**Background**
Hotels, clinics and office lobbies want a wheeled reception robot that greets visitors, shows floor plans and leads people to a room. It has a human form, and its two arms seem to hold a portrait touchscreen in front of it. It needn't carry or grip anything. We expect to build 150 a year.

**Goals**
- Stand 1.4 to 1.75 m tall, and turn on the spot inside a circle of 850 mm.
- Show a portrait picture of at least 19 inches, with no touch control above 1,220 mm, the accessible reach limit.
- Drive at 1.2 m/s on the level, and stop from that within 0.8 m and before any downward step.
- Climb ramps of 10 degrees, and cross 6 mm door strips from a standstill.
- Run 8 h on a charge at a mean draw of 60 W, and recharge within 10 h.

**Constraints**
- Mass: 60 kg at most.
- A visitor presses the middle of the screen with 50 N, square to the glass. A child hangs on the lower hand with 150 N.
- The display unit mounts on the VESA 100 pattern: four M4 on a 100 mm square.
- The existing dock gives 29.4 V and 3 A through two contacts low at the robot's rear.
- Emergency stop to IEC 60204-1, category 0, within reach from behind.
- Dry indoor use; transport and storage down to -20 °C.
- Computers and power electronics can be reached by undoing outside screws only.
- The maker has a general workshop for metal, plastics and wood, with welding, printing, painting and electronics assembly. Its regular suppliers cover casting, moulding, extrusion, forging, springs, rubber, glass and circuit boards.

# The design

**What the lobby asks of it**

I budget 48 kg, but a tally of the pieces comes nearer 54 kg, so I size for 53.6 kg (526 N). The tally puts the centre of mass about 425 mm up and 12 mm ahead of the axle. These cases govern:

- 10 degree ramp: 526 × sin 10° = 91 N, or 3.2 N m at each of two 140 mm wheels.
- Child on the lower hand: the hand is 268 mm ahead of the shoulder, so 150 N gives 40 N m there.
- Press on the screen: a tipping case on a narrow base.

**Standing and rolling**

1. **Two driven wheels in the middle and four casters.** The robot turns about its own centre. The lower hand reaches about 373 mm from that centre, which gives a turning circle of about 750 mm.

2. **The drive wheels are sprung and the casters rigid.** With everything rigid, the drive wheels would hang at a ramp's foot: the front casters rise 165 × tan 10° = 29 mm, and the floor then lies 29 × 155/320 = 14 mm below the wheels. Springing the casters instead would let the tall body and the laser's plane rock. Each wheel therefore travels 16 mm both ways, on two 12 mm guides with long ball bushings.

3. **Springs stiff enough to right the body.** Each wheel has two springs of 2.5 mm wire, 2.51 N/mm each. About the front casters the four give 10.05 × 165² = 274 N m/rad, against the 526 × 0.425 = 224 that the weight takes. Compressed 18 mm as fitted, they put 90 N on each wheel, and the wheel's own 2.9 kg makes that 119 N. A 4 mm roll bar steadies heeling. It adds 1.4 N/mm at most, so a wheel in a 10 mm dip keeps 119 - 10 × 6.4 = 55 N.

4. **Hub motors.** A 100 mm gearmotor inboard of the carrier would reach to 39 mm from the centreline, and the battery's side is at 75. A direct-drive hub motor fits inside the wheel. It gives 4 N m rated and 10 peak, against 3.2 on the ramp, and 165 rpm is 1.2 m/s. At a ramp's crest a wheel carries about 190 N. At 31 mm from the axle plate that is 5.9 N m, or about 40 MPa in the hollow C45 axle's thread. Two 6002 bearings carry the hub.

5. **A 20 mm steel base plate as ballast.** It weighs about 13.7 kg. The casters stand only 208 mm apart, so one side lifts at (526 - 238) × 0.104 = 30 N m, a push of 26 N at the shoulder. A 5 mm plate would save 10 kg and bring that down to 17 N. The plate is cut away in front, and the 3.4 kg battery lies mostly behind the axle, against the screen's weight.

**Holding the screen and the arms**

6. **A mast carries everything above the base.** Two 20 × 40 aluminium profiles, 902 mm long, stand on the drive deck and are held again by the sensor deck. Spring pins set the height of the brackets. A load-bearing skin would have to be opened for service.

7. **A steel boom holds the screen.** Hanging the screen on the arms would put every press through 3.5 mm plastic shells. A 50 × 80 × 2 box tube runs from the mast to a VESA 100 plate. The picture's lower end is 327 mm below the plate's centre, so a welded spine with its own foot backs it.

8. **The arms are fixed shells.** Nothing has to be gripped, so joints would add only drives and pinch points. Each arm is clamped to a 5 mm steel shoulder beam by three M5 round a dowel. The child's 40 N m, on a 19 mm radius, is 707 N per screw, or 50 MPa in shear. The beam's 64 mm wide tongue sees about 145 MPa in bending and twist, of 235.

9. **A 21.5-inch panel, leaning back 13 degrees.** The picture's top is 980 + 238 × cos 13° = 1,212 mm above the floor.

**Seeing and stopping**

10. A laser scanner looks through a slot in the skirt at 348 mm. A depth camera over the screen watches table height, and a floor camera on the screen's back watches feet and steps. Two ranging sensors meet the floor 820 mm ahead of the front casters. At 1.25 m/s², with 0.1 s to react, a stop takes 0.12 + 1.2²/2.5 = 0.70 m.

11. The stop button has two channels. One drops the drive relay. The other parts the motors from the driver and shorts their windings. The computers stay on.

**Power and leads**

12. A 25.2 V, 22.4 Ah pack of 49 cells holds 564 Wh. With 20 Ah it would run 8.4 h when new, a margin of 5% that goes as it ages; 24 Ah would take the whole 10 h at the dock even at a net 2.4 A, with no time for the slow end of the charge. Motor leads leave through the hollow axles, with slack for the suspension. One loom climbs between the pillars, and the screen's leads run inside the boom.

**Making 150 a year**

- Body covers: vacuum formed ABS, most of them painted. Moulding the largest would need tools over half a metre long. Forming asks for draft, 3 mm tool radii and sloped wells. Lugs are printed in ABS so that solvent cement bonds those in the base cover, chest and back; the others are screwed.
- Head halves: moulded ABS, as the seam's lip, the visor's ledge and the ear wells have detail on both faces.
- Visor: formed polycarbonate. Bezel: routed from ABS plate.
- Plates and brackets: laser-cut and folded, steel where stiffness or weight helps, aluminium elsewhere.
- Hubs, axles, posts and ear rings: turned. Boom, spine, pillars and guides: sawn.
- Bought: stators, rotors, tyres, bearings, casters, battery, driver, computers, sensors, panel and glass.

**Order of assembly**

1. Press the guides into the base plate; fit casters, near sensors, contacts, battery and the two lugs for the base cover.
2. Build the hub motors into their carriers; drop them on the guides; add roll bar and springs.
3. Close the chassis with the drive deck and mast.
4. Fit boards, sensor deck, computers and switch panel; connect the leads.
5. Fit the base pan from below, lower the base cover over the mast and screw it on from outside.
6. Fit waist plate, waist, skirt halves and hatch.
7. Fit cross plate, struts, shoulder beam and neck; then chest and arms.
8. Bolt on the screen, built on a bench; close the back and shoulder deck.
9. Fit the head, ears and visor.

For service, four outside screws free the hatch and four more the rear skirt, which bares the computers and the controller. The power board and the motor driver lie lower, inside the base cover's rim. Were the front skirt and the cover held from inside, outside screws alone wouldn't bare them. So four screws in the front skirt and four low in the cover, two ahead and two behind, go in from outside, where their heads show; with these out, the skirt and the cover are free.

**Check against the brief**

- Height: met, 1,549 mm, of 1,400 to 1,750. Turning circle: met, about 750 mm of 850.
- Picture: met, 21.5 inches, of at least 19. Touch height: met, 1,212 mm of 1,220.
- Speed: met, 1.2 m/s. Stop: 0.70 m by calculation, 120 mm short of where a step is first seen; to be tested.
- Ramp: torque met, 3.2 N m of 4 rated. Grip at its foot, where the tyres unload, is to be tested, and so is the crest on the way down, where by estimate the rear casters lift for a moment. Braking on the way down lifts them too: only 518 × 0.153 - 238 × 0.165 - 91 × 0.425 = 1 N m holds them.
- 6 mm strip: the front casters carry about 160 N and ask 137 N, of 167 N grip at a friction of 0.7; to be tested.
- Running time: met, 564/60 = 9.4 h with a new pack, and 8 h until it has aged to 85%. Recharge: not shown. 22.4 Ah at a net 2.4 A is 9.3 h of 10, but at full load the navigation computer and controller take 25 W, which leaves about 2.1 A, or 10.7 h, and the slow end comes on top. The navigation converter must be shut at the dock too.
- Mass: within 60 kg by budget and by tally; to be weighed.
- 50 N on the screen: about 43 N m against 45 N m of righting moment, with the rear casters turned inward. That is barely held at 54 kg and not at 48 kg, so the rear casters must stand further back; to be tested. A press at the picture's top lifts the front casters.
- 150 N on the hand: the steel holds and the robot stays down on the level, with 150 × 0.096 = 14 N m beside the casters against 27; the arm's bonded seams are to be tested.
- VESA 100: met, four M4 on a 100 mm square. Dock: two 10 A contacts lie at the rear, 30 mm above the floor; their place is to be checked against the dock.
- Emergency stop: the button is on the back, 1,180 mm up, and cuts the drives' power at once; conformity with IEC 60204-1 is to be tested, and the yellow ground it asks for round the button isn't in the model yet. From top speed the shorted windings brake to the limit of grip: 167 × 0.425 = 71 N m, against 41 that hold the rear casters down. The body pitches forward, which a longer base or resistors in the short must prevent.
- Access by outside screws only: met for the computers; not shown for the power board and motor driver, for which both skirt halves must come off and the base cover be lifted. The screen's spine hangs about 120 mm ahead of the front skirt's collar, so the skirt's way out is to be worked out.
- Storage at -20 °C: the glass has play for it; to be tested.
- 150 a year: the processes suit it; not costed.

Weak spots as drawn, of which I accept only the last:

- A sideways push of roughly 45 N at the shoulder overturns it, by estimate.
- It has no holding brake and creeps on a slope without power, so it parks on the level only.
- It has no bumper.
- Reaching the battery means taking off both skirt halves and lifting the base cover.

To be done next. The model that follows has none of it yet, and all of it holds up its release:

1. Set the casters further apart both ways; how far is to be worked out for a sideways push, a press at the picture's top, the ramp's crest, and braking down a ramp or by the stop button. The base and the ranging sensors' reach grow with them, and the wheels need more travel on softer springs that yet right the body, or the rear casters still lift at the crest and the tyres lose grip at the ramp's foot.
2. Give each drive wheel a brake with a hand release that springs shut without power and holds over 3.2 N m, yet closes softly enough not to pitch the body.
3. Put contact strips that trip the stop circuit on the base's rim and the screen's lower edge; the speed their give can absorb is to be tested.

design.py (build123d, millimetres) builds the pieces and their assembly, and ends with product, the parts list, where each made piece names the folder of its shop programs. Its other words: bodies: what moves as one, the first standing still; joins: how the copies of a body hold; joints: a tree, each at 0 in the pose drawn; holds_by: the pair that keeps a setting, or hand, or load; stops: copies that meet at the end of a range; loops: pins that close a linkage; rolls: how it runs on the floor; springs: their two ends; cables: drawn only; order: each copy with the way it comes from, and how far; show: about six seconds of the product at work; along: threaded on before the wire is fixed; yearly: how many are made in a year; spec: the ratings, loads, sizes and flows of such a product; drives: what moves each axis. Part 1 of 5:

FILE: design.py
"""Reception robot: two hub-motor wheels and four casters under a flared skirt, a mast, and two fixed arms that hold a portrait touchscreen. It looks along -y."""

import math
from bisect import bisect
from functools import cache, partial
from itertools import accumulate

from build123d import *


CLEAR = {3: 3.4, 4: 4.5, 5: 5.5, 6: 6.6}  # clearance holes
STANDOFF_HOLE = {3: 4.2, 4: 7.1}  # self-clinching standoffs
TAP_DRILL, BLIND_THREAD = {3: 2.5, 4: 3.3, 5: 4.2}, {3: 7, 4: 9, 5: 12}
TAPPING_PILOT = {2.2: 1.7, 2.9: 2.3}  # tapping screws in ABS
ON_FLOOR = (Align.CENTER, Align.CENTER, Align.MIN)
HANGING = (Align.CENTER, Align.CENTER, Align.MAX)
FRONT, REAR = -1, 1
LEFT, RIGHT = 1, -1

# Base and skirt. Rows: height, half width, half depth
WALL, THIN_WALL = 3, 2.5
TOOL_R, WELL_SLOPE = 3, 20  # edge radius of the forming tools, and the draft of wells in formed shells
VENT_W, VENT_PITCH = 5, 10
LEAN = math.tan(math.radians(2.5))  # draft of each half at the side seams
SKIRT_ROWS = [(58, 254, 240), (70, 252, 237), (125, 236, 216), (255, 203, 178), (430, 174, 147), (620, 156, 131), (890, 149, 126)]
SKIRT_FULL = 2.6  # 2 is an ellipse, 6 nearly a rectangle
RIM_Z, RIM_R, RIM_START = SKIRT_ROWS[0][0], 24, 3  # the rim rolls under from its widest line
PAN_Z = RIM_Z - RIM_R * (1 - math.sin(math.radians(RIM_START)))
BASE_TOP, JOGGLE_LENGTH, JOGGLE_DEPTH = 268, 8, 3.6  # the base steps in under the hem
HEM_Z, COLLAR_Z = 136, 854
SEAM = 0.24  # between sawn rims of shells that are screwed to the frame each by itself
GLUE_LINE, ARM_SEAM, COAT = 0.1, 0.16, 0.12  # room for adhesive on a formed wall and between two sawn rims, and for paint under a screw
WAVE = {FRONT: [(0, 259, 85), (140, 176, 300), (218, HEM_Z, 30)],  # corners: x, z, radius
        REAR: [(0, 196, 600), (180, 160, 150), (218, HEM_Z, 30)]}
COLLAR = [(60, COLLAR_Z, 250), (170, 831, 0)]  # seen from the front
SCOOP = [(0, 792, 70), (125, 863, 0)]  # seen from the side
SLOT_Z, SLOT_W, SLOT_H, SLOT_LAP, SLOT_WALL, SLOT_PLAY = 348, 110, 21, 5, 1.5, 0.5
HATCH_Z, HATCH_W, HATCH_H, HATCH_R = 500, 160, 220, 20
HATCH_PLAY, HATCH_WELL, HATCH_WINDOW, DIMPLE_D = 0.6, (122, 70, 14), (92, 60, 6), 14
HATCH_SCREWS, WELL_SCREW_X, HATCH_VENTS = [(-60, 588), (60, 588)], 53, (80, 6, [(0, 535)])  # vents: length, count, places
SWITCH_PANEL_Z, SWITCH_PANEL_T, SWITCH_PANEL_SIZE, SWITCH_PANEL_PITCH, SWITCH_PITCH, SWITCH_ROW = 450, 2.5, (136, 96, 8), (120, 80), 32, 17
RECEIVER_AT, SONAR_AT, SOCKET_AT, BREAKER_AT, BUTTON_AT, RELEASE_AT = [(k * SWITCH_PITCH, row * SWITCH_ROW) for row in (1, -1) for k in (-1, 0, 1)]  # seen from behind
TOGGLE_BUSH, BREAKER_BODY, RELEASE_BODY, SONAR_D, BUTTON_D, SOCKET_D = 12, (17, 42, 36), (36, 36, 30), 16, 19, 8
RIB_T, RIB_W, RIB_FOOT, RIB_HEAD = 10, 14, 290, 765
LUG_H, LUG_EDGE, LUG_PITCH, LUG_SLOT, INSERT_L = 12, 8, 80, 7, 6
LOWER_LUG_Y, LOWER_LUG_PITCH, UPPER_LUG_Y = 90, 150, 110  # where their screws stand, with room for a driver over each
BASE_LUG_X, FOOT_LUG_Y, FOOT_LUG_PITCH, FOOT_LUG_H = 164, 206, 60, 14  # the base cover rests on its base lugs, and is screwed to the foot lugs
LOWER_LUG_BRIDGE = 146  # where the strip that joins its two arms begins
LOWER_SPREAD, UPPER_SPREAD, FOOT_SPREAD, COVER_HOLE, WASHER = 23, 8, 7, 5.5, (9, 4.3, 0.8)  # the screws of skirt and base cover, which go in from outside
PAN_STANDOFF, PAN_SCREWS_AT, PAN_SIDE_SCREW = 32, (100, 410), (205, 88)

# Chassis
PLATE_Z, PLATE_T, PLATE_SIZE = 70, 20, (456, 438, 180)
PLATE_WINDOW = [(76, -197, 10), (76, -130, 8), (118, -118, 10), (118, -66, 10), (60, -24, 20), (60, 70, 20)]  # open in front, which brings the centre of mass back over the axle
PLATE_WING = [(148, -80, 30), (153, -114, 8), (188, -114, 6), (188, -136, 6), (134, -136, 10), (134, -230, 0)]  # before the wheel, only an ear for the drop sensor is left
PLATE_TOP = PLATE_Z + PLATE_T
POST_D, LONG_POST, SHORT_POST, POST_THREAD = 16, 130, 90, 20
LOWER_POSTS = [(x, y) for x in (-140, 140) for y in (-100, 100)]
UPPER_POSTS = [(x, y) for x in (-110, 110) for y in (-85, 85)]
DECK_Z, DECK_T, DECK_SIZE = PLATE_TOP + LONG_POST, 4, (360, 320, 100)
DECK_TOP = DECK_Z + DECK_T
SENSOR_DECK_Z, SENSOR_DECK_T, SENSOR_DECK_SIZE = DECK_TOP + SHORT_POST, 3, (320, 300, 110)
SENSOR_DECK_TOP = SENSOR_DECK_Z + SENSOR_DECK_T
LOOM_HOLE, LEAD_LEVEL = (84, 56, 10), DECK_Z - 10
BATTERY, BATTERY_Y, TRAY_T, TRAY_W, TRAY_LIP = (150, 220, 90), 70, 1.5, 190, 14  # it lies behind the axle, against the screen's weight
STRAP_YS, STRAP_W, STRAP_SCREW_X = (-45, 70), 30, 87
FOAM, FOAM_GAP = (140, 20, 3), 2  # tape that is squeezed by a third
DROP_SENSORS = [(x, y) for y in (-125, 125) for x in (-165, 165)]  # for starting, turning and reversing, up to 0.2 m/s; the far ones on the screen guard it at speed
DROP_PITCH, DROP_W, DROP_EYE, DROP_WINDOW = 30, 14, 23, (16, 32)
DROP_AIM = 60  # from plumb: the beams meet the floor 45 or more beyond where the leading casters touch it
CONTACT_Y, CONTACT_SIZE, CONTACT_PITCH, CONTACT_LEAD_Y = 165, (76, 36, 40), 92, 202
DRIVER_Y, DRIVER_SIZE, DRIVER_HOLES = -100, (150, 97, 31), (140, 70)
POWER_Y, POWER_BOARD, CONTROL_Y, CONTROL_BOARD = 92, (170, 120), 85, (100, 70)
BRAKE_X, BRAKE_BOARD = 133, (56, 64)
BOARD_T, BOARD_INSET, BOARD_STANDOFF = 1.6, 5, 10
SCANNER_Y, SCANNER_D, SCANNER_H, SCANNER_HOLES = -108, 76, 41, (40, 40)
MOTOR_LEAD_D, MOTOR_LEAD_X, MOTOR_LEAD_HOLE, MOTOR_LEAD_NOTCH = 7, 90, 18, (82, 12)  # the notch in plate and tray: where it ends, and its half width
MAIN_LEAD_D = 7  # two thin-wall cores of 2.5 mm2, from the pack through the breaker and the power board to the driver
RELEASE_LEADS = [(86, 52), (-86, 52)]  # where the motors' leads to the release switch pass the sensor deck
POWER_PLUGS = {"battery": (-44, -48), "drives": (-18, -48), "dock": (-77, -38), "socket": (-77, -14), "stop": (-44, 53), "switch": (-56, 53), "control": (-20, 53),
               "left brake": (-67, 53), "right brake": (-78, 42), "screen": (78, 22), "android": (78, -1), "navigation": (78, -24)}
CONTROL_PLUGS = {"power": (26, -28), "driver": (4.5, -28), "drop": (-14, -28), "lamps": (-33, -28), "computer": (20, 28), "dock": (-18, 28), "sonar": (-33, 28), "far": (33, 28)}
BRAKE_PLUGS = {"motor": (0, 24), "driver": (0, -24), "coils": (13.5, 24)}

# Casters
CASTERS = [(x, y) for y in (-175, 145) for x in (-104, 104)]  # swivel axes
CASTER_D, CASTER_W, CASTER_TRAIL, CASTER_PLATE, CASTER_PLATE_T, CASTER_PITCH, CASTER_HOLE = 50, 26, 10, 54, 2.5, 40, 76

# Hub motor, along z from the middle of the tyre, outboard positive
TRACK, TYRE_D, TYRE_W = 350, 140, 44
HUB_D, HUB_HALF, FLANGE_D, FLANGE_T, FLANGE_CHAMFER, NOSE_D = 118, 19, 124, 4, 0.5, 42
HUB_BORE, HUB_STEP, ROOM_HALF, HUB_PCD, HUB_SCREWS = 102, 96, 17, 110, 6
BEARING_BORE, BEARING_D, BEARING_W, BEARING_RELIEF = 15, 32, 9, 26  # 6002
BEARING_END, BEARING_SEAT = ROOM_HALF + BEARING_W, BEARING_D - 0.02  # N7, as the outer ring turns
JOURNAL, END_FLOAT = BEARING_BORE - 0.01, 0.2  # g6: the inner rings stand still and slide on; the outboard one floats, which keeps the lengths' tolerances off the balls
BOND = 0.06  # play for the retaining compound under stator and rotor
HUB_NOSE, COVER_NOSE, PLUG_SQUEEZE = BEARING_END + 4, BEARING_END + 2, 0.25
STACK_Z, STACK_L, STATOR_D, AIR_GAP, TEETH, MAGNETS, MAGNET_T = -8, 20, 89, 0.5, 27, 30, 3
SEAT_D, SEAT_Z, SEAT_FLAT, COLLAR_D, COLLAR_END = 20, -3, 9, 24, -13
SPACER_L, AXLE_END, AXLE_THREAD, AXLE_PITCH, AXLE_FLATS, AXLE_BORE, LEAD_HOLE = 5, -51, 14, 1.5, 11, 8, 8
AXLE_STEP = -BEARING_END - SPACER_L + 1
LEAD_HOLE_Z, LEAD_CHAMFER = (SEAT_Z + COLLAR_END) / 2, 0.5
MANDREL_THREAD = 10  # M6 in the outboard end, for the rod that steers the stator past the magnets
HALL, HALL_SLOTS = (1.5, 4, 3), (0, 3, 6)  # in the mouths of three slots, 120 electrical degrees apart
HALL_R = STATOR_D / 2 - 0.2 - HALL[0] / 2
ENCODER_RING, ENCODER_RECESS, ENCODER_BOARD_D, ENCODER_GAP = (52, 38, 2), 1, 54, 0.5

# Suspension
DROOP, BUMP, GUIDE_X, GUIDE_Y, GUIDE_D = 16, 16, 118, 40, 12  # the floor lies 14 under the casters' plane at the foot of a 10 degree ramp, and 14 over it at the crest
GUIDE_L, GUIDE_CHAMFER, GUIDE_PRESS, GUIDE_PLAY = DECK_TOP + 2 - PLATE_Z, 0.5, 0.03, 0.03  # h6 shaft: tight in the base plate (P7), free in the deck
BUFFER_D, BUFFER_L, BUFFER_BORE, BUMP_STOP_D = 18, 8, GUIDE_D - 0.4, 24
BUSH_D, BUSH_L, BUSH_GROOVES, BUSH_GROOVE_D, CLIP_D, CLIP_T = 21, 57, 46, 20, 24, 1.3  # LM12LUU, in H7 seats between its two rings
BUSH_Z = PLATE_TOP + BUFFER_L + DROOP
AXLE_PLATE_T, AXLE_PLATE_W, CARRIER_T, CARRIER_H, CARRIER_W, CARRIER_REACH = 5, 56, 3, 43, 114, 37
AXLE_PLATE_X = TRACK / 2 - BEARING_END - SPACER_L  # its outboard face
CARRIER_X, CARRIER_Z = AXLE_PLATE_X - AXLE_PLATE_T, BUSH_Z + (BUSH_L - CARRIER_H) / 2
CARRIER_SCREWS = [(y, CARRIER_Z + CARRIER_H / 2 + z) for y in (-18, 18) for z in (-8, 8)]
SPRING_L = DECK_Z - CARRIER_Z - CARRIER_H
SPRING_D, SPRING_WIRE, SPRING_COILS, SPRING_FREE = 32, 2.5, 6, 74  # 45 N each as fitted; stiff enough to right the body when it pitches, so the tyres keep their grip in braking down a ramp
BUMP_STOP_L = DECK_Z - BUSH_Z - BUSH_L - BUMP
ROLL_BAR_D, ROLL_BAR_Y, ROLL_ARM_X, ROLL_ARM_L, ROLL_END_X, ROLL_BEND = 4, -152, 112, 80, 150, 16  # softer than a wheel's springs, so either wheel follows a dip alone and keeps its grip; it steadies the body once it heels
SHELL, SHELL_X, SHELL_PITCH, SHELL_STANDOFF, ROLL_PLAY = (36, 12, 10), 90, 24, 40, 0.3  # the bar's half bearings
BAR_COLLAR_D, BAR_COLLAR_W = 16, 9
ROLL_BAR_Z, ROLL_PIN_Y = PLATE_TOP + SHELL_STANDOFF + SHELL[1], ROLL_BAR_Y + ROLL_ARM_L
LINK_T, LINK_H, LINK_ENDS, LINK_SLOT, LINK_SCREW_YS, LINK_HOLE = 4, 20, (-87, -30), 14, (-36, -51), 4.3

# Mast
PILLAR_X, PILLAR_CELL, PILLAR_L, PILLAR_CORE, PILLAR_THREAD = 60, 20, 902, 4.2, 16  # 20 x 40 profile, slot 6
T_SLOT = [(3.1, 0), (3.1, 1.8), (5.5, 1.8), (5.5, 3.2), (2.6, 6.1)]  # half width, depth
PILLAR_FACE, CELL_Y = PILLAR_X + PILLAR_CELL / 2, PILLAR_CELL / 2
BRACKET_T, ANGLE_LEG, ANGLE_HOLE = 5, 36, 25
PIN_D, PIN_L, PIN_HOLE, COMPUTER_PIN_Z = 4, 20, 4.2, 570  # spring pins in the pillars set the height of every bracket
WAIST_PLATE_Z, WAIST_PLATE_T, WAIST_PLATE_SIZE = 775, 3, (143, 120)
TIE_MOUNT, TIE_ZS = 19, (470, 690, 950)
COMPUTER_PLATE_Z, COMPUTER_PLATE_W, COMPUTER_PLATE_NUTS, LEAD_WINDOW, LEAD_WINDOW_Z = (395, 750), 144, (450, 690), (90, 26, 10), 598
COMPUTER_Y = PILLAR_CELL + BRACKET_T
ANDROID_BOARD, NAV_Z, NAV_SIZE, NAV_HOLES = (100, 146), 680, (96, 100, 36), (70, 112)
FAN_SIZE, FAN_T, FAN_PITCH, PANEL_STANDOFF, HATCH_STANDOFF = 60, 15, 50, 90, 95
SWITCH_PANEL_Y = COMPUTER_Y + PANEL_STANDOFF + SWITCH_PANEL_T  # its outer face
STRUT_Z, STRUT_H, STRUT_Y, STRUT_FLANGE, STRUT_SCREW_X, STRUT_PITCH = 1072, 92, 100, 30, 90, 64
CHEST_PITCH, BACK_PITCH, BIT_HOLE, STRUT_WINDOW_Y, STRUT_WINDOW_D = 40, 72, 8, 52, 47
BEAM_Z, BEAM_T, BEAM_EDGES, BEAM_FLANGE_W = DECK_TOP + PILLAR_L, 5, (-78, 58), 64
NECK_Y, NECK_POSTS, NECK_PLATE_W, ANTENNA_AT = -18, (-66, 46), 70, (36, -58)
NECK_PLATE_Z = BEAM_Z + BEAM_T + LONG_POST
NECK_Z = NECK_PLATE_Z + BEAM_T
NECK_D, NECK_L, NECK_BORE, NECK_PITCH, DECK_SCREW_X = 36, 146, 14, 25, 26

# Waist, chest and shoulder deck. Chest rows: height, half width, depth in front, depth behind
WAIST_ROWS = [(WAIST_PLATE_Z + WAIST_PLATE_T, 119.5, 98.5), (1012, 130, 109)]
WAIST_OPENING = (164, 130, 30)
CHEST_ROWS = [(935, 136, 124, 128), (1040, 137, 137, 146), (1110, 138, 141, 147), (1170, 152, 139, 141), (1222, 164, 130, 125), (1252, 153, 116, 107), (1272, 131, 100, 86)]
CHEST_FULL, CHEST_TOP = 3.1, 1266
CHEST_HEM = [(-170, 925), (-126, 947), (-97, 960), (-60, 982), (0, 1000), (60, 990), (100, 972), (130, 960), (170, 945)]  # y, z
ARMHOLE_D = 90
CHEST_RIB, CHEST_LUG_W, BACK_BORE, BOOM_PLAY = (1020, 1110), 18, 9, 2
BACK_VENTS = 50, 6, [(-35, STRUT_Z), (35, STRUT_Z)]
SPEAKERS, SPEAKER_Y, SPEAKER_BOX, SPEAKER_HOLE, SPEAKER_PITCH, SPEAKER_EAR_T = [(-29, 1165), (29, 1165)], -120, (56, 32), 46, 70, 2.5  # behind the screen
GRILLES, BAFFLE = (32, 3, SPEAKERS), (116, 82, 8)
STOP_Z, STOP_Y, STOP_POCKET, STOP_HOLE = 1180, 124, 52, 22.3  # IEC 60947 22 mm button
DECK_LAND, DECK_R, DECK_CROWN, DECK_CROWN_Y, DECK_CROWN_Z, DECK_SLOPE, DECK_POCKET = 3.5, 3.5, (66, 78), -11, 1286, 8.5, 66

# Neck and head, which meet in the crease under the jaw. Rows: half width, then y and z of the front and of the back
NECK_ROWS = [(41, -62, 1262, 25, 1262), (40, -61, 1275, 24, 1304), (45, -62, 1287, 42, 1348), (54, -65, 1299, 72, 1387)]
HEAD_ROWS = [NECK_ROWS[-1], (69, -105, 1303, 82, 1399), (79, -126, 1322, 89, 1411), (89, -138, 1370, 95, 1429),
             (95, -139, 1428, 97, 1450), (89, -122, 1482, 90, 1494), (64, -84, 1526, 61, 1530), (30, -42, 1545, 22, 1545), (6, -17, 1549, -5, 1549)]
HEAD_FULL = 2.25
LAP, LAP_PLAY = 3, 0.15  # the lip that locates one half in the other
VISOR_EDGE = [(-150, 1290), (-114, 1314), (-97, 1324), (-83, 1337), (-78, 1356), (-79, 1385), (-81, 1420), (-79, 1450), (-68, 1478), (-49, 1500), (-23, 1515), (12, 1526), (40, 1538), (80, 1562)]  # y, z
VISOR_DRAFT = math.tan(math.radians(0.7))  # its edge falls back and down toward the ears, so the head's halves leave their moulds
VISOR_RISE = 24  # it goes on, and leaves its tool, this far above the level
VISOR_LEDGE, VISOR_TAPE, LEDGE_ROOT, LEDGE_DEPTH = 10, 0.2, 3, 4.3  # the ledge under its rim, which narrows to 6 toward the ears
SHUT_OFF = math.tan(math.radians(3.5))  # the lean of the ledge's free edge, along which the cavity shuts on the core
EAR_Y, EAR_Z, EAR_D, EAR_X, EAR_FLOOR, EAR_CAP_D, EAR_GROOVE_D, EAR_SCREW = -8, 1442, 81, 94, 83, 62, 50, 14
EAR_RING_WALL, EAR_CAP_T, EAR_LEDGE, LAMP_BOARD_D, LAMP_LEAD_HOLE = 2.5, 2, 2, 74, 13
RING_PLAY, CORD, CORD_Z, GLAND = 0.3, 1.5, 2.2, (1, 2)  # an O-ring holds the ear ring in its well; its groove's depth and width
EAR_ROOT_R, EAR_FLOOR_R, RING_CHAMFER = THIN_WALL / 2, 1, 0.8  # the well's inside corners, and the ring's lead-in, which clears the floor's
EAR_WALL_SHARE = 0.8  # the well's wall is thinner than the skin, which so doesn't sink over its rounded root
YOKE_T, YOKE_W, YOKE_TOP = 3, 58, 1458

# Arms, in their own plane: x forward, y up. Profiles: the start (along the limb, radius), its heading, and arcs (radius, sweep)
SHOULDER_X, SHOULDER_Z, ARM_TOE_IN = 197, 1169, 1.5
UPPER_ARM_L, FOREARM_L = 218, 266
ARM_POSE = {RIGHT: (22, 153), LEFT: (31, 36)}  # upper arm and forearm, forward from hanging
UPPER_ARM = (-57, 0), 90, [(50.5, 83), (490, 17), (280, 17.5)]
ELBOW = (-38, 0), 90, [(38, 180)]
FOREARM = (6, 15), 23.5, [(234, 23), (750, 11), (10, 75)]
HAND = (-47, 0), 90, [(39, 45), (50, 90), (39, 45)]
UPPER_ARM_OFFSET, FOREARM_OFFSET, ARM_BLEND = -5, -9, 1.1
SHOULDER_BOSS_D, SHOULDER_REACH, SHOULDER_PCD, SHOULDER_PLATE_D = 65, 67, 38, 52
ARM_WALL, DOWEL_D, DOWEL_L, DOWEL_PRESS = 3.5, 10, 16, 0.02  # the dowel is the shoulder's pilot

# Screen, in its own plane: x across, y up the glass, z out of it
SCREEN_AT, SCREEN_LEAN = (0, -281, 980), 13
BEZEL_W = 299
BEZEL_OUTLINE = [(BEZEL_W / 2, -260, 12), (BEZEL_W / 2, 288, 80), (121, 331, 18), (82, 311, 40)]  # corners: x, y, radius
SCREEN_DEPTH, BEZEL_R, BACK_SLOPE, POCKET_R = 35, 3, 24, 3
PICTURE, PANEL = (268, 476), (292.2, 495.6, 10.6)  # standard 21.5-inch module
PANEL_PLAY, PANEL_PAD, PANEL_PAD_X = (1, 3), (30, 9), 110  # across and along: it stands on its lower end, and foam takes up the rest
GLASS, GLASS_T, PICTURE_MARGIN = (280, 492), 3, 1
GLASS_PLAY, GLASS_TAPE, LEDGE_T = (2, 3), 1.1, 1.8  # the glass floats on foam tape; from 20 down to -20 C the bezel takes half of the play
TAIL_W, TAIL_NOTCH = 44, 18  # the way for the touch glass's flat tail, at its upper edge
BAR_Y, DEPTH_WINDOW_X, DEPTH_WINDOW, LENS_X, LENS_D, LIGHT_AT, MIC_X, WINDOW_SINK, WINDOW_T = 276, -45, (78, 35, 13), 32, 28, (64, 270), 97, 4, 1
BAR_POCKET, BAR_POCKET_Y, BAR_FLOOR, SENSOR_SEAT, SENSOR_BORE, LIGHT_HOLE, MIC_HOLE = (216, 46, 10), 285, -12, -3.5, 10.4, 8.2, 4
DEPTH_CAMERA, DEPTH_BARREL, DEPTH_PITCH, DEPTH_TILT, FACE_PITCH = (66, 16, 8), 9, 44, 25, 40  # the depth camera looks 12 degrees under the level
DEPTH_POCKET, DEPTH_SLOT, MOUNT_W, MOUNT_T, MOUNT_SCREW_Y = (72, 28, 4, (DEPTH_WINDOW_X, 282)), (64, 16, 6, (DEPTH_WINDOW_X, 277)), 54, 1.5, 303
DEPTH_LENS_PITCH, DEPTH_LENS_D, DEPTH_LENS_HOLE, FACE_LENS_D = 24, 9, 12, 16
TRAY_SCREWS, TRAY_SLOT = [(x, y) for y in (-251.5, 255) for x in (-70, 70)], 6  # the upper pair stand in slots
SCREEN_SCREWS, SCREEN_VENTS = [(x, y) for x in (-92, 92) for y in (-222, 0, 222)], (70, 4, [(x, y) for x in (-60, 60) for y in (-150, 190)])
SCREEN_TRAY_T, SCREEN_TRAY_W, SCREEN_TRAY_ENDS, SCREEN_TRAY_LIP, PANEL_FOAM_Y = 2, 220, (-255.5, 261), 13, 225
LEDGE_Z = -GLASS_T - GLASS_TAPE
PANEL_FACE = LEDGE_Z - LEDGE_T
PANEL_BACK = PANEL_FACE - PANEL[2]
SCREEN_TRAY_Z = PANEL_BACK - FOAM_GAP  # the bezel's back face
SCREEN_STANDOFF = SCREEN_DEPTH - THIN_WALL + SCREEN_TRAY_Z
VESA, VESA_Y, VESA_PLATE, VESA_T, VESA_STANDOFF = 100, 89, 120, 3, 22  # VESA MIS-D 100
VESA_Z = SCREEN_TRAY_Z - VESA_STANDOFF
BOOM, BOOM_WALL, BOOM_R, BOOM_CAP_T, BOOM_SCREWS, BOOM_LEAD_HOLE, CROSS_T, CROSS_H = (50, 80), 2, 4, 6, (24, 54), 26, 5, 90
SPINE, SPINE_WALL, SPINE_FOOT, SPINE_FOOT_Y, SPINE_PITCH = (40, 20, 3), 1.5, (156, 24, 8), -201, 136  # it backs the screen's lower end
KNOB_AT, KNOB_D, KNOB_H = (-128, -219), 40, 31
TOUCH_AT, VOICE_AT, SMALL_BOARD, SMALL_BOARD_PITCH = (0, 200), (68, 200), (56, 30), 48  # two boards behind the tray
FLOOR_CAMERA_Y, FLOOR_CAMERA, FLOOR_CAMERA_AIM, FLOOR_LEAD_HOLE, FLOOR_CAMERA_PITCH = -233, (70, 36, 20), 35, 10, 50  # on the screen's back; it looks so far ahead of plumb
FAR_SENSOR_X, FAR_SENSOR_Y = 57, -241.5  # at the foot of the screen's back, so that they look past its edge
FAR_SENSOR, FAR_AIM, FAR_SPLAY, FAR_PITCH = (28, 22, 14), 43, 11, 20  # their beams meet the floor 820 ahead of the front casters and 225 to each side

SCREEN = Plane(SCREEN_AT, (1, 0, 0), (0, -math.cos(math.radians(SCREEN_LEAN)), math.sin(math.radians(SCREEN_LEAN))))
BOOM_END = SCREEN.from_local_coords((0, VESA_Y, VESA_Z - VESA_T))
BOOM_Y, BOOM_Z = -PILLAR_CELL - CROSS_T - BOOM_CAP_T, BOOM_END.Z
CROWN = Plane((0, DECK_CROWN_Y, DECK_CROWN_Z), (1, 0, 0), (0, -math.sin(math.radians(DECK_SLOPE)), math.cos(math.radians(DECK_SLOPE))))
VISOR = Plane((0, EAR_Y, EAR_Z), (1, 0, 0), (0, -math.cos(math.radians(VISOR_RISE)), math.sin(math.radians(VISOR_RISE))))
TOE = math.radians(ARM_TOE_IN)
ARM = {s: Plane((s * SHOULDER_X, 0, SHOULDER_Z), (-s * math.sin(TOE), -math.cos(TOE), 0), (-math.cos(TOE), s * math.sin(TOE), 0)) for s in (LEFT, RIGHT)}
SHOULDER_SCREWS = [(SHOULDER_PCD / 2 * math.sin(math.radians(a)), SHOULDER_PCD / 2 * math.cos(math.radians(a))) for a in (0, 120, 240)]


# ---------------------------------------------------------------- curves and skins

def steps(first, last, count):
    return [first + (last - first) * k / (count - 1) for k in range(count)]


def grid(across, along):
    return [(x * across / 2, y * along / 2) for x in (-1, 1) for y in (-1, 1)]


def shifted(points, x=0, y=0):
    return [(a + x, b + y) for a, b in points]


def holes(d, points):
    with BuildSketch() as sketch:
        with Locations(*points):
            Circle(d / 2)
    return sketch.sketch


def oblong(width, height, radius, at=(0, 0)):
    with BuildSketch() as sketch:
        with Locations(at):
            RectangleRounded(width, height, radius)
    return sketch.sketch


def board_holes(size):
    return grid(size[0] - 2 * BOARD_INSET, size[1] - 2 * BOARD_INSET)


def through(rows, s):
    """The values at s on smooth curves that pass through rows (s, values ...) and never overshoot them."""
    k = min(max(bisect([r[0] for r in rows], s) - 1, 0), len(rows) - 2)
    rate = lambda i: [(v - u) / (rows[i + 1][0] - rows[i][0]) for u, v in zip(rows[i][1:], rows[i + 1][1:])]
    slope = lambda i: [2 * p * q / (p + q) if p * q > 0 else 0 for p, q in zip(rate(max(i - 1, 0)), rate(min(i, len(rows) - 2)))]
    h = rows[k + 1][0] - rows[k][0]
    t = (s - rows[k][0]) / h
    if not 0 <= t <= 1:
        return [a + t * h * p for a, p in zip(rows[k][1:], rate(k))]
    return [(1 + 2 * t) * (1 - t) ** 2 * a + t * (1 - t) ** 2 * h * p + t * t * (3 - 2 * t) * b + t * t * (t - 1) * h * q for a, b, p, q in zip(rows[k][1:], rows[k + 1][1:], slope(k), slope(k + 1))]


def oval(a, b, full, turn):
    """The point at that turn on an oval of half width a and half depth b."""
    c, s = math.cos(math.radians(turn)), math.sin(math.radians(turn))
    k = (abs(c) ** full + abs(s) ** full) ** (1 / full)
    return a * c / k, b * s / k


def sunk(surface, row, turn, depth):
    """The point that lies depth under a surface, whose rows rise and whose turns run anticlockwise."""
    if not depth:
        return surface(row, turn)
    normal = (surface(row, turn + 0.5) - surface(row, turn - 0.5)).cross(surface(row + 0.2, turn) - surface(row - 0.2, turn))
    return surface(row, turn) - normal.normalized() * depth


def ring(points, level=False):
    """A section through points: a closed curve if they end where they began, else an arch and its chord."""
    if level:
        z = sum(p.Z for p in points) / len(points)
        points = [Vector(p.X, p.Y, z) for p in points]
    if (points[0] - points[-1]).length < 1e-4:
        return Wire([Edge.make_spline(points[:-1], periodic=True, parameters=list(range(len(points))))])
    return Wire([Edge.make_spline(points, parameters=list(range(len(points)))), Edge.make_line(points[-1], points[0])])


def skin(surface, rows, turns, depth=0):
    """The solid inside a surface, lofted through its rows; with depth, the room that far under it."""
    return Solid.make_loft([ring([sunk(surface, row, turn, depth) for turn in turns], row in (rows[0], rows[-1])) for row in rows])


def half_turns(side):
    """The front or the rear half, and a little past its seams."""
    return [90 * side + turn for turn in steps(-93, 93, 31)]


def rounded(corners):
    """A sketch through corners (x, y, radius)."""
    clockwise = sum((b[0] - a[0]) * (b[1] + a[1]) for a, b in zip(corners, corners[1:] + corners[:1])) > 0
    with BuildSketch() as sketch:
        Polygon(*[c[:2] for c in (corners[::-1] if clockwise else corners)], align=None)
        for x, y, radius in corners:
            if radius:
                fillet(sketch.vertices().sort_by_distance((x, y, 0))[0], radius)
    return sketch.sketch


def both_sides(corners):
    """Corners on +x, followed back by their mirror images."""
    return corners + [(-x, y, r) for x, y, r in corners[::-1] if x]


def folded(points, thickness, radius=1):
    """The section of a sheet whose middle runs through points, bent square to an inner radius of so many thicknesses."""
    points = [Vector(p) for p in points]
    ways = [(b - a).normalized() for a, b in zip(points, points[1:])]
    faces = {1: [], -1: []}
    for point, before, after in zip(points, [ways[0], *ways], [*ways, ways[-1]]):
        turn = round(before.cross(after).Z)
        across = Vector(0, 0, 1).cross(before + after if turn else before)
        for side, corners in faces.items():
            corner = point + across * (side * thickness / 2)
            corners.append((corner.X, corner.Y, abs(turn) * thickness * (radius if turn == side else radius + 1)))
    return rounded(faces[1] + faces[-1][::-1])


def drafted(plane, top, length, draft=1.0):
    """A boss or a pocket: top across where it starts on plane, growing along the plane's normal."""
    return Solid.make_cone(top / 2, top / 2 + length * math.tan(math.radians(draft)), length, plane)


def well(plane, floor, grow=0, slope=WELL_SLOPE):
    """A well in a formed shell, rising from a floor on plane; with grow, the room that its wall takes too."""
    with BuildPart() as plug:
        with BuildSketch(plane.offset(-grow)):
            add(floor)
            if grow:
                offset(amount=grow * math.tan(math.radians(45 - slope / 2)))
        extrude(amount=45, taper=-slope)
        fillet(plug.faces().sort_by(Axis(plane.origin, plane.z_dir))[0].edges(), TOOL_R + grow)
    return plug.part


def with_wells(body, wells, radius):
    """A body less the wells in its skin, whose rims are rounded."""
    body = body.cut(*wells).solid()
    return body.fillet(radius, [edge for face in body.faces() for wire in face.inner_wires() for edge in wire.edges()])


def vents(length, count, places):
    with BuildSketch() as slots:
        with Locations(*places), GridLocations(0, VENT_PITCH, 1, count):
            SlotOverall(length, VENT_W)
    return slots.sketch


def facing(side, x, y, z):
    """The plane through a point that looks to the front or to the rear."""
    return Plane((x, y, z), (1, 0, 0), (0, side, 0))


# ---------------------------------------------------------------- base and skirt

def skirt_point(z, turn, side=0):
    a, b = through(SKIRT_ROWS, z)
    x, y = oval(a, b, SKIRT_FULL, turn)
    return Vector(x * (1 - LEAN * (side * y if side else abs(y)) / a), y, z)


@cache
def skirt_skin(side, depth=0):
    return skin(lambda z, turn: skirt_point(z, turn, side), steps(HEM_Z - 26, COLLAR_Z + 26, 18), half_turns(side), depth)


@cache
def wave(side):
    """What lies under the hem, seen from the front."""
    return rounded([*WAVE[side], (300, HEM_Z, 0), (300, 0, 0), (-300, 0, 0), (-300, HEM_Z, 0), *[(-x, z, r) for x, z, r in WAVE[side][:0:-1]]])


def over_collar():
    """What lies over the collar, seen from the front."""
    return rounded(both_sides([*COLLAR, (COLLAR[-1][0], COLLAR_Z + 50, 0)]))


def scoop():
    """The collar's dip, seen from the side."""
    return rounded(both_sides([*SCOOP, (SCOOP[-1][0], COLLAR_Z + 50, 0)]))


def skirt_half(side):
    with BuildPart() as half:
        add(skirt_skin(side))
        with Locations((0, side * SEAM / 2, HEM_Z - 10)):
            Box(600, 300, COLLAR_Z - HEM_Z + 20, align=(Align.CENTER, Align.MIN if side == REAR else Align.MAX, Align.MIN), mode=Mode.INTERSECT)
        add(skirt_skin(side, WALL), mode=Mode.SUBTRACT)
        with BuildSketch(Plane.XZ):
            add(wave(side))
            add(over_collar())
        extrude(amount=300, both=True, mode=Mode.SUBTRACT)
        with BuildSketch(Plane.YZ):
            add(scoop())
        extrude(amount=300, both=True, mode=Mode.SUBTRACT)
    return half.part


def make_skirt_front():
    with BuildPart() as skirt:
        add(skirt_half(FRONT))
        with BuildSketch(Plane.XZ), Locations((0, SLOT_Z)):
            SlotOverall(SLOT_W, SLOT_H)
        extrude(amount=300, mode=Mode.SUBTRACT)
        with Locations(*[seat.offset(1) for seat in FRONT_SEATS]):
            Hole(COVER_HOLE / 2, 2 * WALL)
    return skirt.part


def make_skirt_rear():
    with BuildPart() as skirt:
        add(skirt_half(REAR))
        with BuildSketch(Plane.XZ), Locations((0, HATCH_Z)):
            RectangleRounded(HATCH_W, HATCH_H, HATCH_R)
        extrude(amount=-300, mode=Mode.SUBTRACT)
        with Locations(*[seat.offset(1) for seat in REAR_SEATS]):
            Hole(COVER_HOLE / 2, 2 * WALL)
    return skirt.part


def seam_rib(surface, foot, head, arcs):
    """It is bonded into a shell's front half, and backs the rear half's edge. It lies flat: y is the height."""
    edge = lambda z: sunk(lambda *at: surface(*at, REAR), z, 0, WALL).X - LEAN * RIB_T / 2
    slope = lambda z: (edge(z + 1) - edge(z - 1)) / 2
    outer = [(edge(z - WALL * slope(z)), z) for z in steps(foot, head, 2 * arcs + 1)]
    inner = [(x - RIB_W, z) for x, z in outer[::arcs]]
    with BuildPart() as rib:
        with BuildSketch(Plane.XY.offset(-RIB_T / 2)):
            with BuildLine():
                for k in range(0, len(outer) - 1, 2):
                    ThreePointArc(outer[k:k + 3])
                Line(outer[-1], inner[-1])
                ThreePointArc(inner[::-1])
                Line(inner[0], outer[0])
            make_face()
        extrude(amount=RIB_T)
    return rib.part


def make_skirt_rib():
    return seam_rib(skirt_point, RIB_FOOT, RIB_HEAD, 4)


def cover_seats(spread, top, side=REAR):
    """The planes that touch the skirt or the base cover where its screws go into the lug whose top is given, so many degrees to each side."""
    z = top - LUG_H / 2 + 1
    return [Plane(skirt_point(z, turn), z_dir=skirt_point(z, turn) - sunk(skirt_point, z, turn, 1)) for turn in (90 * side - spread, 90 * side + spread)]


REAR_SEATS, FRONT_SEATS = (cover_seats(LOWER_SPREAD, SENSOR_DECK_Z, side) + cover_seats(UPPER_SPREAD, WAIST_PLATE_Z, side) for side in (REAR, FRONT))
BASE_SEATS = [seat for side in (REAR, FRONT) for seat in cover_seats(FOOT_SPREAD, PLATE_TOP + FOOT_LUG_H, side)]
COVER_SEATS = REAR_SEATS + FRONT_SEATS + BASE_SEATS


def skirt_lug(y, z, pitch, bridge, spread):
    """It is screwed up against the plate that lies at z and stays there; its half of the skirt is screwed to it from outside."""
    with BuildPart() as lug:
        with Locations((0, y - LUG_EDGE, z)):
            Box(pitch + 2 * LUG_EDGE, 100, LUG_H, align=(Align.CENTER, Align.MIN, Align.MAX))
            Box(pitch - 3 * LUG_EDGE, bridge - y + LUG_EDGE, LUG_H, align=(Align.CENTER, Align.MIN, Align.MAX), mode=Mode.SUBTRACT)
        add(skirt_skin(REAR, WALL), mode=Mode.INTERSECT)
        with Locations((0, y, z)), GridLocations(pitch, 0, 2, 1):
            Hole(2.5)  # heat-set insert M4
        with Locations(*cover_seats(spread, z)):
            Hole(2.5, WALL + INSERT_L + 3)  # heat-set insert M4
    return lug.part


def make_lower_lug():
    return skirt_lug(LOWER_LUG_Y, SENSOR_DECK_Z, LOWER_LUG_PITCH, LOWER_LUG_BRIDGE, LOWER_SPREAD)


def make_upper_lug():
    return skirt_lug(UPPER_LUG_Y, WAIST_PLATE_Z, LUG_PITCH, UPPER_LUG_Y, UPPER_SPREAD)


def slot_skin(depth=0, past=0):
    """The window: a blister that fills the slot, on a lap behind the skirt. The lap runs on by past."""
    with BuildPart() as window:
        with BuildSketch(facing(FRONT, 0, skirt_point(SLOT_Z, 270).Y + 3 * WALL, SLOT_Z)):
            SlotOverall(SLOT_W - 2 * (SLOT_PLAY + depth), SLOT_H - 2 * depth)
        extrude(amount=20, taper=5)
        add(skirt_skin(FRONT, depth), mode=Mode.INTERSECT)
        fillet(window.faces().sort_by(Axis.Y)[0].edges(), SLOT_WALL + 1 - depth)
        with BuildPart():
            with BuildSketch(Plane.XZ), Locations((0, SLOT_Z)):
                Rectangle(SLOT_W + 2 * (SLOT_LAP + past), SLOT_H + 2 * (SLOT_LAP + past))
            extrude(amount=300)
            add(skirt_skin(FRONT, WALL + GLUE_LINE + depth), mode=Mode.INTERSECT)
    return window.part


def make_slot_window():
    with BuildPart() as window:
        add(slot_skin())
        add(slot_skin(SLOT_WALL, 1), mode=Mode.SUBTRACT)
    return window.part


SWITCH_HOLES = [(SOCKET_D, [RECEIVER_AT, SOCKET_AT]), (SONAR_D, [SONAR_AT]), (BUTTON_D, [BUTTON_AT]), (TOGGLE_BUSH, [BREAKER_AT, RELEASE_AT])]
PANEL_SCREWS = shifted(grid(*SWITCH_PANEL_PITCH), y=SWITCH_PANEL_Z)
WELL_SCREWS = [(side * WELL_SCREW_X, SWITCH_PANEL_Z) for side in (-1, 1)]


def make_switch_panel():
    """It stays on the mast with all its leads when hatch or skirt come off."""
    with BuildPart() as panel:
        with BuildSketch():
            RectangleRounded(*SWITCH_PANEL_SIZE)
            for d, points in ((CLEAR[4], grid(*SWITCH_PANEL_PITCH)), (4, shifted(WELL_SCREWS, y=-SWITCH_PANEL_Z)), *[(bush + 0.3, at) for bush, at in SWITCH_HOLES]):
                add(holes(d, points), mode=Mode.SUBTRACT)
        extrude(amount=-SWITCH_PANEL_T)
    return panel.part


def hatch_skin(depth=0):
    """The skirt's curve, with a well whose floor lies on the switch panel and a dimple on each standoff."""
    wells = [well(facing(REAR, 0, SWITCH_PANEL_Y + THIN_WALL, SWITCH_PANEL_Z), oblong(*HATCH_WELL), depth),
             *[well(facing(REAR, x, COMPUTER_Y + HATCH_STANDOFF + THIN_WALL, z), holes(DIMPLE_D, [(0, 0)]), depth) for x, z in HATCH_SCREWS]]
    return with_wells(skirt_skin(REAR, depth), wells, TOOL_R + 1 - depth)


def hatch_outline():
    return oblong(HATCH_W - 2 * HATCH_PLAY, HATCH_H - 2 * HATCH_PLAY, HATCH_R - HATCH_PLAY, (0, HATCH_Z))


def make_hatch():
    with BuildPart() as hatch:
        with BuildSketch(Plane.XZ):
            add(hatch_outline())
            add([oblong(*HATCH_WINDOW, (0, SWITCH_PANEL_Z)), holes(COVER_HOLE, HATCH_SCREWS + WELL_SCREWS), vents(*HATCH_VENTS)], mode=Mode.SUBTRACT)
        extrude(amount=-300)
        add(hatch_skin(), mode=Mode.INTERSECT)
        add(hatch_skin(THIN_WALL), mode=Mode.SUBTRACT)
    return hatch.part


@cache
def hem_height(turn):
    """The height of the hem at that turn."""
    side = REAR if math.sin(math.radians(turn)) > 0 else FRONT
    line = sorted({(round(p.X, 2), round(p.Y, 2)) for edge in wave(side).edges() for p in edge.positions(steps(0, 1, 5)) if p.Y > 1 and abs(p.X) < 290})
    z = HEM_Z
    for _ in range(8):
        z = (z + through(line, skirt_point(z, turn).X)[0]) / 2
    return z


@cache
def base_skin(depth=0, past=0):
    """The base cover: flush with the skirt under the wave, then stepped in behind it. It runs on by past at both ends."""
    turns = steps(90, 450, 73)
    bend = math.tan(math.atan(JOGGLE_DEPTH / JOGGLE_LENGTH) / 2) * depth  # a wall's inner corners lie this much further down
    foot = lambda turn: hem_height(turn) - 2 - JOGGLE_LENGTH - bend
    head = lambda turn: hem_height(turn) - 2 - bend
    row = lambda z, sink: [sunk(skirt_point, z(turn), turn, sink) for turn in turns]
    cone = [row(lambda turn: RIM_Z - past + (foot(turn) - RIM_Z + past) * f, depth) for f in steps(0, 1, 9)]
    neck = [row(lambda turn: head(turn) + (BASE_TOP + past - head(turn)) * f, depth + JOGGLE_DEPTH) for f in steps(0, 1, 5)]
    cone, neck = [ring(r, r is cone[0]) for r in cone], [ring(r, r is neck[-1]) for r in neck]
    bands = [Shell.make_loft(cone), Shell.make_loft([cone[-1], neck[0]], ruled=True), Shell.make_loft(neck)]
    return Solid(Shell([Face(cone[0]), *[face for band in bands for face in band.faces()], Face(neck[-1])])).fix()


def make_base_cover():
    with BuildPart() as cover:
        add(base_skin(0, 4))
        with Locations((0, 0, RIM_Z)):
            Box(600, 600, BASE_TOP - RIM_Z, align=ON_FLOOR, mode=Mode.INTERSECT)
        add(base_skin(WALL, 8), mode=Mode.SUBTRACT)
        with Locations(*[seat.offset(1) for seat in BASE_SEATS]):
            Hole(COVER_HOLE / 2, 2 * WALL)
    return cover.part


def make_base_lug():
    """It is bonded into the base cover, and rests on the drive deck."""
    with BuildPart() as lug:
        with Locations((BASE_LUG_X, 0, DECK_TOP)):
            Box(60, LUG_PITCH + 2 * LUG_EDGE, LUG_H, align=(Align.MIN, Align.CENTER, Align.MIN))
        add(base_skin(WALL, 8), mode=Mode.INTERSECT)
    return lug.part


def make_foot_lug():
    """It stays on the base plate, and the base cover is screwed to it from outside: with those screws out, the cover lifts clear of the chassis."""
    with BuildPart() as lug:
        with Locations((0, FOOT_LUG_Y - LUG_EDGE, PLATE_TOP)):
            Box(FOOT_LUG_PITCH + 2 * LUG_EDGE, 60, FOOT_LUG_H, align=(Align.CENTER, Align.MIN, Align.MIN))
            Box(FOOT_LUG_PITCH - 2 * LUG_EDGE, 12, FOOT_LUG_H, align=(Align.CENTER, Align.MIN, Align.MIN), mode=Mode.SUBTRACT)  # room for the charging contacts' lead
        add(base_skin(WALL, 8), mode=Mode.INTERSECT)
        with Locations((0, FOOT_LUG_Y, PLATE_TOP)), GridLocations(FOOT_LUG_PITCH, 0, 2, 1):
            Hole(CLEAR[4] / 2)
        with Locations(*BASE_SEATS[:2]):
            Hole(2.5, WALL + INSERT_L + 3)  # heat-set insert M4
    return lug.part


def pan_point(angle, turn):
    """The rolled-under rim, from -90 at its lowest to -RIM_START at the widest line, and straight on beyond it."""
    out = (skirt_point(RIM_Z, turn + 0.5) - skirt_point(RIM_Z, turn - 0.5)).cross(Vector(0, 0, 1)).normalized()
    a, start = math.radians(min(angle, -RIM_START)), math.radians(RIM_START)
    run = RIM_R * (math.radians(angle) - a)
    return skirt_point(RIM_Z, turn) + out * (RIM_R * (math.cos(a) - math.cos(start)) + run * math.sin(start)) + Vector(0, 0, RIM_R * (math.sin(a) + math.sin(start)) + run * math.cos(start))


@cache
def pan_skin(depth=0):
    return skin(pan_point, steps(-89, 21, 12), steps(90, 450, 73), depth)

def pan_openings():
    with BuildSketch() as openings:
        with GridLocations(TRACK, 0, 2, 1):
            RectangleRounded(TYRE_W + 26, TYRE_D + 4, 12)
        with Locations(*CASTERS):
            Circle(CASTER_HOLE / 2)
        lead = (PLATE_Z - DROP_EYE - PAN_Z - WALL / 2) * math.tan(math.radians(DROP_AIM)) + DROP_W / 4
        with Locations(*[(x, y + math.copysign(lead, y)) for x, y in DROP_SENSORS]):
            SlotOverall(*DROP_WINDOW[::-1], rotation=90)
        with Locations((0, CONTACT_Y)):
            RectangleRounded(CONTACT_SIZE[0] + 6, CONTACT_SIZE[1] + 6, 6)
    return openings.sketch


def make_base_pan():
    with BuildPart() as pan:
        add(pan_skin())
        Box(600, 600, RIM_Z, align=ON_FLOOR, mode=Mode.INTERSECT)
        add(pan_skin(WALL), mode=Mode.SUBTRACT)
        with BuildSketch():
            add(pan_openings())
            with Locations(*PAN_SCREWS):
                Circle(CLEAR[4] / 2)
        extrude(amount=RIM_Z, mode=Mode.SUBTRACT)
    return pan.part


# ---------------------------------------------------------------- waist, chest and shoulder deck

def waist_point(z, turn):
    return Vector(*oval(*through(WAIST_ROWS, z), SKIRT_FULL, turn), z)


@cache
def waist_skin(depth=0, past=0):
    """It is rounded at its floor, and runs on by past at its top."""
    r, floor, top = TOOL_R + THIN_WALL, WAIST_ROWS[0][0], WAIST_ROWS[1][0]
    row = lambda z, inset: ring([sunk(waist_point, z, turn, inset).project_to_plane(Plane.XY.offset(z)) for turn in steps(90, 450, 49)])
    rows = [row(floor + r - (r - depth) * math.cos(a), r - (r - depth) * math.sin(a)) for a in steps(0, math.pi / 2, 5)] + [row(top + past, depth)]
    return Solid(Shell([Face(rows[0]), *Shell.make_loft(rows[:-1]).faces(), *Shell.make_loft(rows[-2:], ruled=True).faces(), Face(rows[-1])])).fix()


def make_waist():
    with BuildPart() as waist:
        add(waist_skin())
        add(waist_skin(THIN_WALL), mode=Mode.SUBTRACT)
        with BuildSketch(Plane.XY.offset(WAIST_PLATE_Z)):
            RectangleRounded(*WAIST_OPENING)
            with GridLocations(2 * (PILLAR_FACE + ANGLE_HOLE), PILLAR_CELL, 2, 2):
                Circle(CLEAR[5] / 2)
        extrude(amount=20, mode=Mode.SUBTRACT)
    return waist.part


def chest_point(z, turn, side):
    a, front, back = through(CHEST_ROWS, z)
    x, y = oval(a, back if side == REAR else front, CHEST_FULL, turn)
    return Vector(x * (1 - LEAN * side * y / a), y, z)


@cache
def chest_skin(side, depth=0):
    return skin(lambda z, turn: chest_point(z, turn, side), steps(CHEST_ROWS[0][0], CHEST_TOP + 30, 41), half_turns(side), depth)


def chest_notches():
    """The armholes, and all under the hem."""
    with BuildPart() as notches:
        with BuildSketch(Plane.YZ):
            with BuildLine():
                Spline(CHEST_HEM)
                Polyline(CHEST_HEM[-1], (CHEST_HEM[-1][0], 850), (CHEST_HEM[0][0], 850), CHEST_HEM[0])
            make_face()
            with Locations((0, SHOULDER_Z)):
                Circle(ARMHOLE_D / 2)
        extrude(amount=250, both=True)
    return notches.part


CHEST_SCREWS, BACK_SCREWS = ([(x, STRUT_Z + z) for x, z in grid(2 * STRUT_SCREW_X, pitch)] for pitch in (CHEST_PITCH, BACK_PITCH))
SPEAKER_SCREWS = [(x, z + end * SPEAKER_PITCH / 2) for x, z in SPEAKERS for end in (-1, 1)]


def back_skin(depth=0):
    """With the stop button's well."""
    return with_wells(chest_skin(REAR, depth), [well(facing(REAR, 0, STOP_Y, STOP_Z), holes(STOP_POCKET, [(0, 0)]), depth)], TOOL_R + 2 - depth)


def chest_half(side, outside, inside):
    with BuildPart() as half:
        add(outside)
        with Locations((0, side * SEAM / 2)):
            Box(500, 200, CHEST_TOP - SEAM, align=(Align.CENTER, Align.MIN if side == REAR else Align.MAX, Align.MIN), mode=Mode.INTERSECT)
        add(inside, mode=Mode.SUBTRACT)
        add(chest_notches(), mode=Mode.SUBTRACT)
    return half.part


def boom_opening():
    return oblong(BOOM[0] + 2 * BOOM_PLAY, BOOM[1] + 2 * BOOM_PLAY, BOOM_R + BOOM_PLAY, (0, BOOM_Z))


def make_chest():
    with BuildPart() as chest:
        add(chest_half(FRONT, chest_skin(FRONT), chest_skin(FRONT, WALL)))
        with BuildSketch(Plane.XZ):
            add([boom_opening(), vents(*GRILLES)])
        extrude(amount=200, mode=Mode.SUBTRACT)
    return chest.part


def make_back():
    with BuildPart() as back:
        add(chest_half(REAR, back_skin(), back_skin(WALL)))
        with BuildSketch(Plane.XZ):
            add([holes(BACK_BORE, BACK_SCREWS), holes(STOP_HOLE, [(0, STOP_Z)]), vents(*BACK_VENTS)])
        extrude(amount=-200, mode=Mode.SUBTRACT)
    return back.part


def make_chest_rib():
    return seam_rib(chest_point, *CHEST_RIB, 1)


def strut_lug(side, flank):
    """It is bonded into the chest or the back, and lies on a strut's flange."""
    pitch = BACK_PITCH if side == REAR else CHEST_PITCH
    seat = facing(side, flank * STRUT_SCREW_X, side * STRUT_Y, STRUT_Z)
    with BuildPart() as lug:
        with BuildSketch(seat):
            SlotCenterToCenter(pitch, CHEST_LUG_W, rotation=90)
            with GridLocations(0, pitch, 1, 2):
                Circle(CLEAR[4] / 2 if side == REAR else 2.5, mode=Mode.SUBTRACT)  # the chest's take heat-set inserts M4
        extrude(amount=60)
        add(chest_skin(side, WALL), mode=Mode.INTERSECT)
        if side == REAR:
            with Locations(seat.offset(WALL)), GridLocations(0, pitch, 1, 2):
                Cylinder(BACK_BORE / 2, 60, align=ON_FLOOR, mode=Mode.SUBTRACT)
    return lug.part


def make_left_chest_lug():
    return strut_lug(FRONT, LEFT)


def make_right_chest_lug():
    return strut_lug(FRONT, RIGHT)


def make_left_back_lug():
    return strut_lug(REAR, LEFT)


def make_right_back_lug():
    return strut_lug(REAR, RIGHT)


def make_speaker_baffle():
    """It is bonded into the chest, and leads each speaker to its grille."""
    with BuildPart() as baffle:
        with BuildSketch(Plane.XZ.offset(-SPEAKER_Y)):
            add(oblong(*BAFFLE, (0, SPEAKERS[0][1])))
            add([holes(SPEAKER_HOLE, SPEAKERS), holes(TAPPING_PILOT[2.9], SPEAKER_SCREWS)], mode=Mode.SUBTRACT)
        extrude(amount=30)
        add(chest_skin(FRONT, WALL + GLUE_LINE), mode=Mode.INTERSECT)
    return baffle.part


def deck_point(run, turn):
    """The slope from the land over the chest's rim, at 0, to the crown's edge, at 100."""
    rim = chest_point(CHEST_TOP, turn, REAR if math.sin(math.radians(turn)) > 0 else FRONT) + Vector(0, 0, DECK_LAND)
    return rim + (CROWN.from_local_coords(oval(*DECK_CROWN, 4, turn)) - rim) * (run / 100)


def mitre(first, second, depth):
    """The step from an edge to the point that lies depth under both its faces, whose inward normals are given."""
    return (first + second) * (depth / (1 + first.dot(second)))


@cache
def deck_skin(depth=0, past=0):
    """Land, rounded edge, slope and crown, with the neck's well. The land runs on by past."""
    rows = []
    for turn in steps(90, 450, 49):
        rim, edge = deck_point(0, turn), deck_point(100, turn)
        land = Vector(0, 0, 1).cross(deck_point(0, turn + 0.5) - deck_point(0, turn - 0.5)).normalized()
        low, high = sunk(deck_point, 0, turn, 1) - rim, sunk(deck_point, 100, turn, 1) - edge
        bend = [rim + mitre(land, low, DECK_R) - normal.normalized() * (DECK_R - depth) for normal in (land, land + low, low)]
        rows.append([rim + land * (depth - past * LEAN) - Vector(0, 0, DECK_LAND + past), *bend, edge + mitre(high, -CROWN.z_dir, depth)])
    rings = [ring(row) for row in zip(*rows)]
    bands = [Shell.make_loft(rings[:2], ruled=True), Shell.make_loft(rings[1:4]), Shell.make_loft(rings[3:], ruled=True)]
    body = Solid(Shell([Face(rings[0]), *[face for band in bands for face in band.faces()], Face(rings[-1])])).fix()
    return with_wells(body, [well(Plane((0, NECK_Y, NECK_Z + THIN_WALL)), holes(DECK_POCKET, [(0, 0)]), depth, 5)], TOOL_R + 1 - depth)


def make_shoulder_deck():
    with BuildPart() as deck:
        add(deck_skin())
        add(deck_skin(THIN_WALL, 8), mode=Mode.SUBTRACT)
        with Locations((0, NECK_Y, NECK_Z)):
            Hole(NECK_D / 2 + 0.5)
            with GridLocations(2 * DECK_SCREW_X, 0, 2, 1):
                Hole(COVER_HOLE / 2)
    return deck.part


# ---------------------------------------------------------------- head

def run_of(rows):
    return [0, *accumulate(max(math.dist(p[1:3], q[1:3]), math.dist(p[3:], q[3:])) for p, q in zip(rows, rows[1:]))]


def on_rows(rows, run, turn):
    a, y0, z0, y1, z1 = through([(s, *row) for s, row in zip(run_of(rows), rows)], run)
    x, f = oval(a, 0.5, HEAD_FULL, turn)
    return Vector(x, y0 + (y1 - y0) * (f + 0.5), z0 + (z1 - z0) * (f + 0.5))


neck_point, head_point = partial(on_rows, NECK_ROWS), partial(on_rows, HEAD_ROWS)
NECK_RUN, HEAD_RUN = run_of(NECK_ROWS)[-1], run_of(HEAD_ROWS)[-1]


def jaw_point(turn, depth):
    """The point on the crease, or on the mitre of the two walls that far under it."""
    at = head_point(0, turn)
    below, above = sunk(neck_point, NECK_RUN, turn, 1) - at, sunk(head_point, 0, turn, 1) - at
    return at + mitre(below, above, depth)


@cache
def head_skin(depth=0, start=180):
    turns = steps(start, start + 360, 33)
    row = lambda surface, run, level: ring([sunk(surface, run, turn, depth) for turn in turns], level)
    jaw = ring([jaw_point(turn, depth) for turn in turns])
    neck = [row(neck_point, run, run == 0) for run in steps(0, NECK_RUN, 10)[:-1]]
    head = [row(head_point, run, run > HEAD_RUN - 1) for run in steps(0, HEAD_RUN, 37)[1:]]
    return Solid(Shell([Face(neck[0]), *Shell.make_loft([*neck, jaw]).faces(), *Shell.make_loft([jaw, *head]).faces(), Face(head[-1])])).fix()


def face_opening(inset=0, draft=VISOR_DRAFT):
    """All that lies before the visor's edge, or that far within it."""
    edge = Edge.make_spline([Vector(p) for p in VISOR_EDGE])
    points = [edge @ f + Vector(0, 0, inset).cross(edge % f) for f in steps(0, 1, 40)] if inset else VISOR_EDGE
    with BuildPart() as opening:
        with BuildSketch(Plane.YZ) as section:
            with BuildLine():
                Spline(points)
                Polyline(points[-1], (150, 1590), (0, 1750), (-300, 1600), (-260, 1250), points[0])
            make_face()
        for side in (LEFT, RIGHT):
            extrude(section.sketch, 150, dir=(side, draft, -draft))
    return opening.part


def ear_well(grow=0):
    plug = drafted(Plane.YZ.offset(EAR_FLOOR - grow).shift_origin((EAR_FLOOR - grow, EAR_Y, EAR_Z)), EAR_D + RING_PLAY + 2 * EAR_WALL_SHARE * grow, 20, 0.6)
    return plug.fillet(EAR_FLOOR_R + EAR_WALL_SHARE * grow, plug.faces().sort_by(Axis.X)[0].edges())


@cache
def head_half():
    """The left half, with the ledge that the visor is taped to."""
    with BuildPart() as head:
        add(head_skin())
        split(bisect_by=Plane.YZ)
        split(bisect_by=CROWN.offset(0.3))
        with BuildPart(mode=Mode.SUBTRACT):
            add(head_skin(THIN_WALL))
            add([face_opening(-LEDGE_ROOT), ear_well(THIN_WALL)], mode=Mode.SUBTRACT)
        with BuildPart(mode=Mode.SUBTRACT):
            add(head_skin(LEDGE_DEPTH))
            add(ear_well(THIN_WALL), mode=Mode.SUBTRACT)
        with BuildPart(mode=Mode.SUBTRACT):
            add(face_opening())
            add(head_skin(THIN_WALL + VISOR_TAPE), mode=Mode.SUBTRACT)
        add([face_opening(VISOR_LEDGE, SHUT_OFF), ear_well()], mode=Mode.SUBTRACT)
        inner_skin = head.faces().filter_by(GeomType.BSPLINE).sort_by(SortBy.AREA)[-2]
        fillet(inner_skin.inner_wires().edges(), EAR_ROOT_R)  # round the root of the ear's well
        with Locations(Plane.YZ.offset(EAR_FLOOR)), Locations((EAR_Y, EAR_Z)):
            Hole(LAMP_LEAD_HOLE / 2, 5)
            with GridLocations(2 * EAR_SCREW, 0, 2, 1):
                Hole(CLEAR[3] / 2, 5)
    return head.part


def head_seam(depth):
    """The section at the seam of what lies that far under the skin."""
    return head_skin(depth).intersect(Face.make_rect(600, 4000, Plane.YZ)).face()
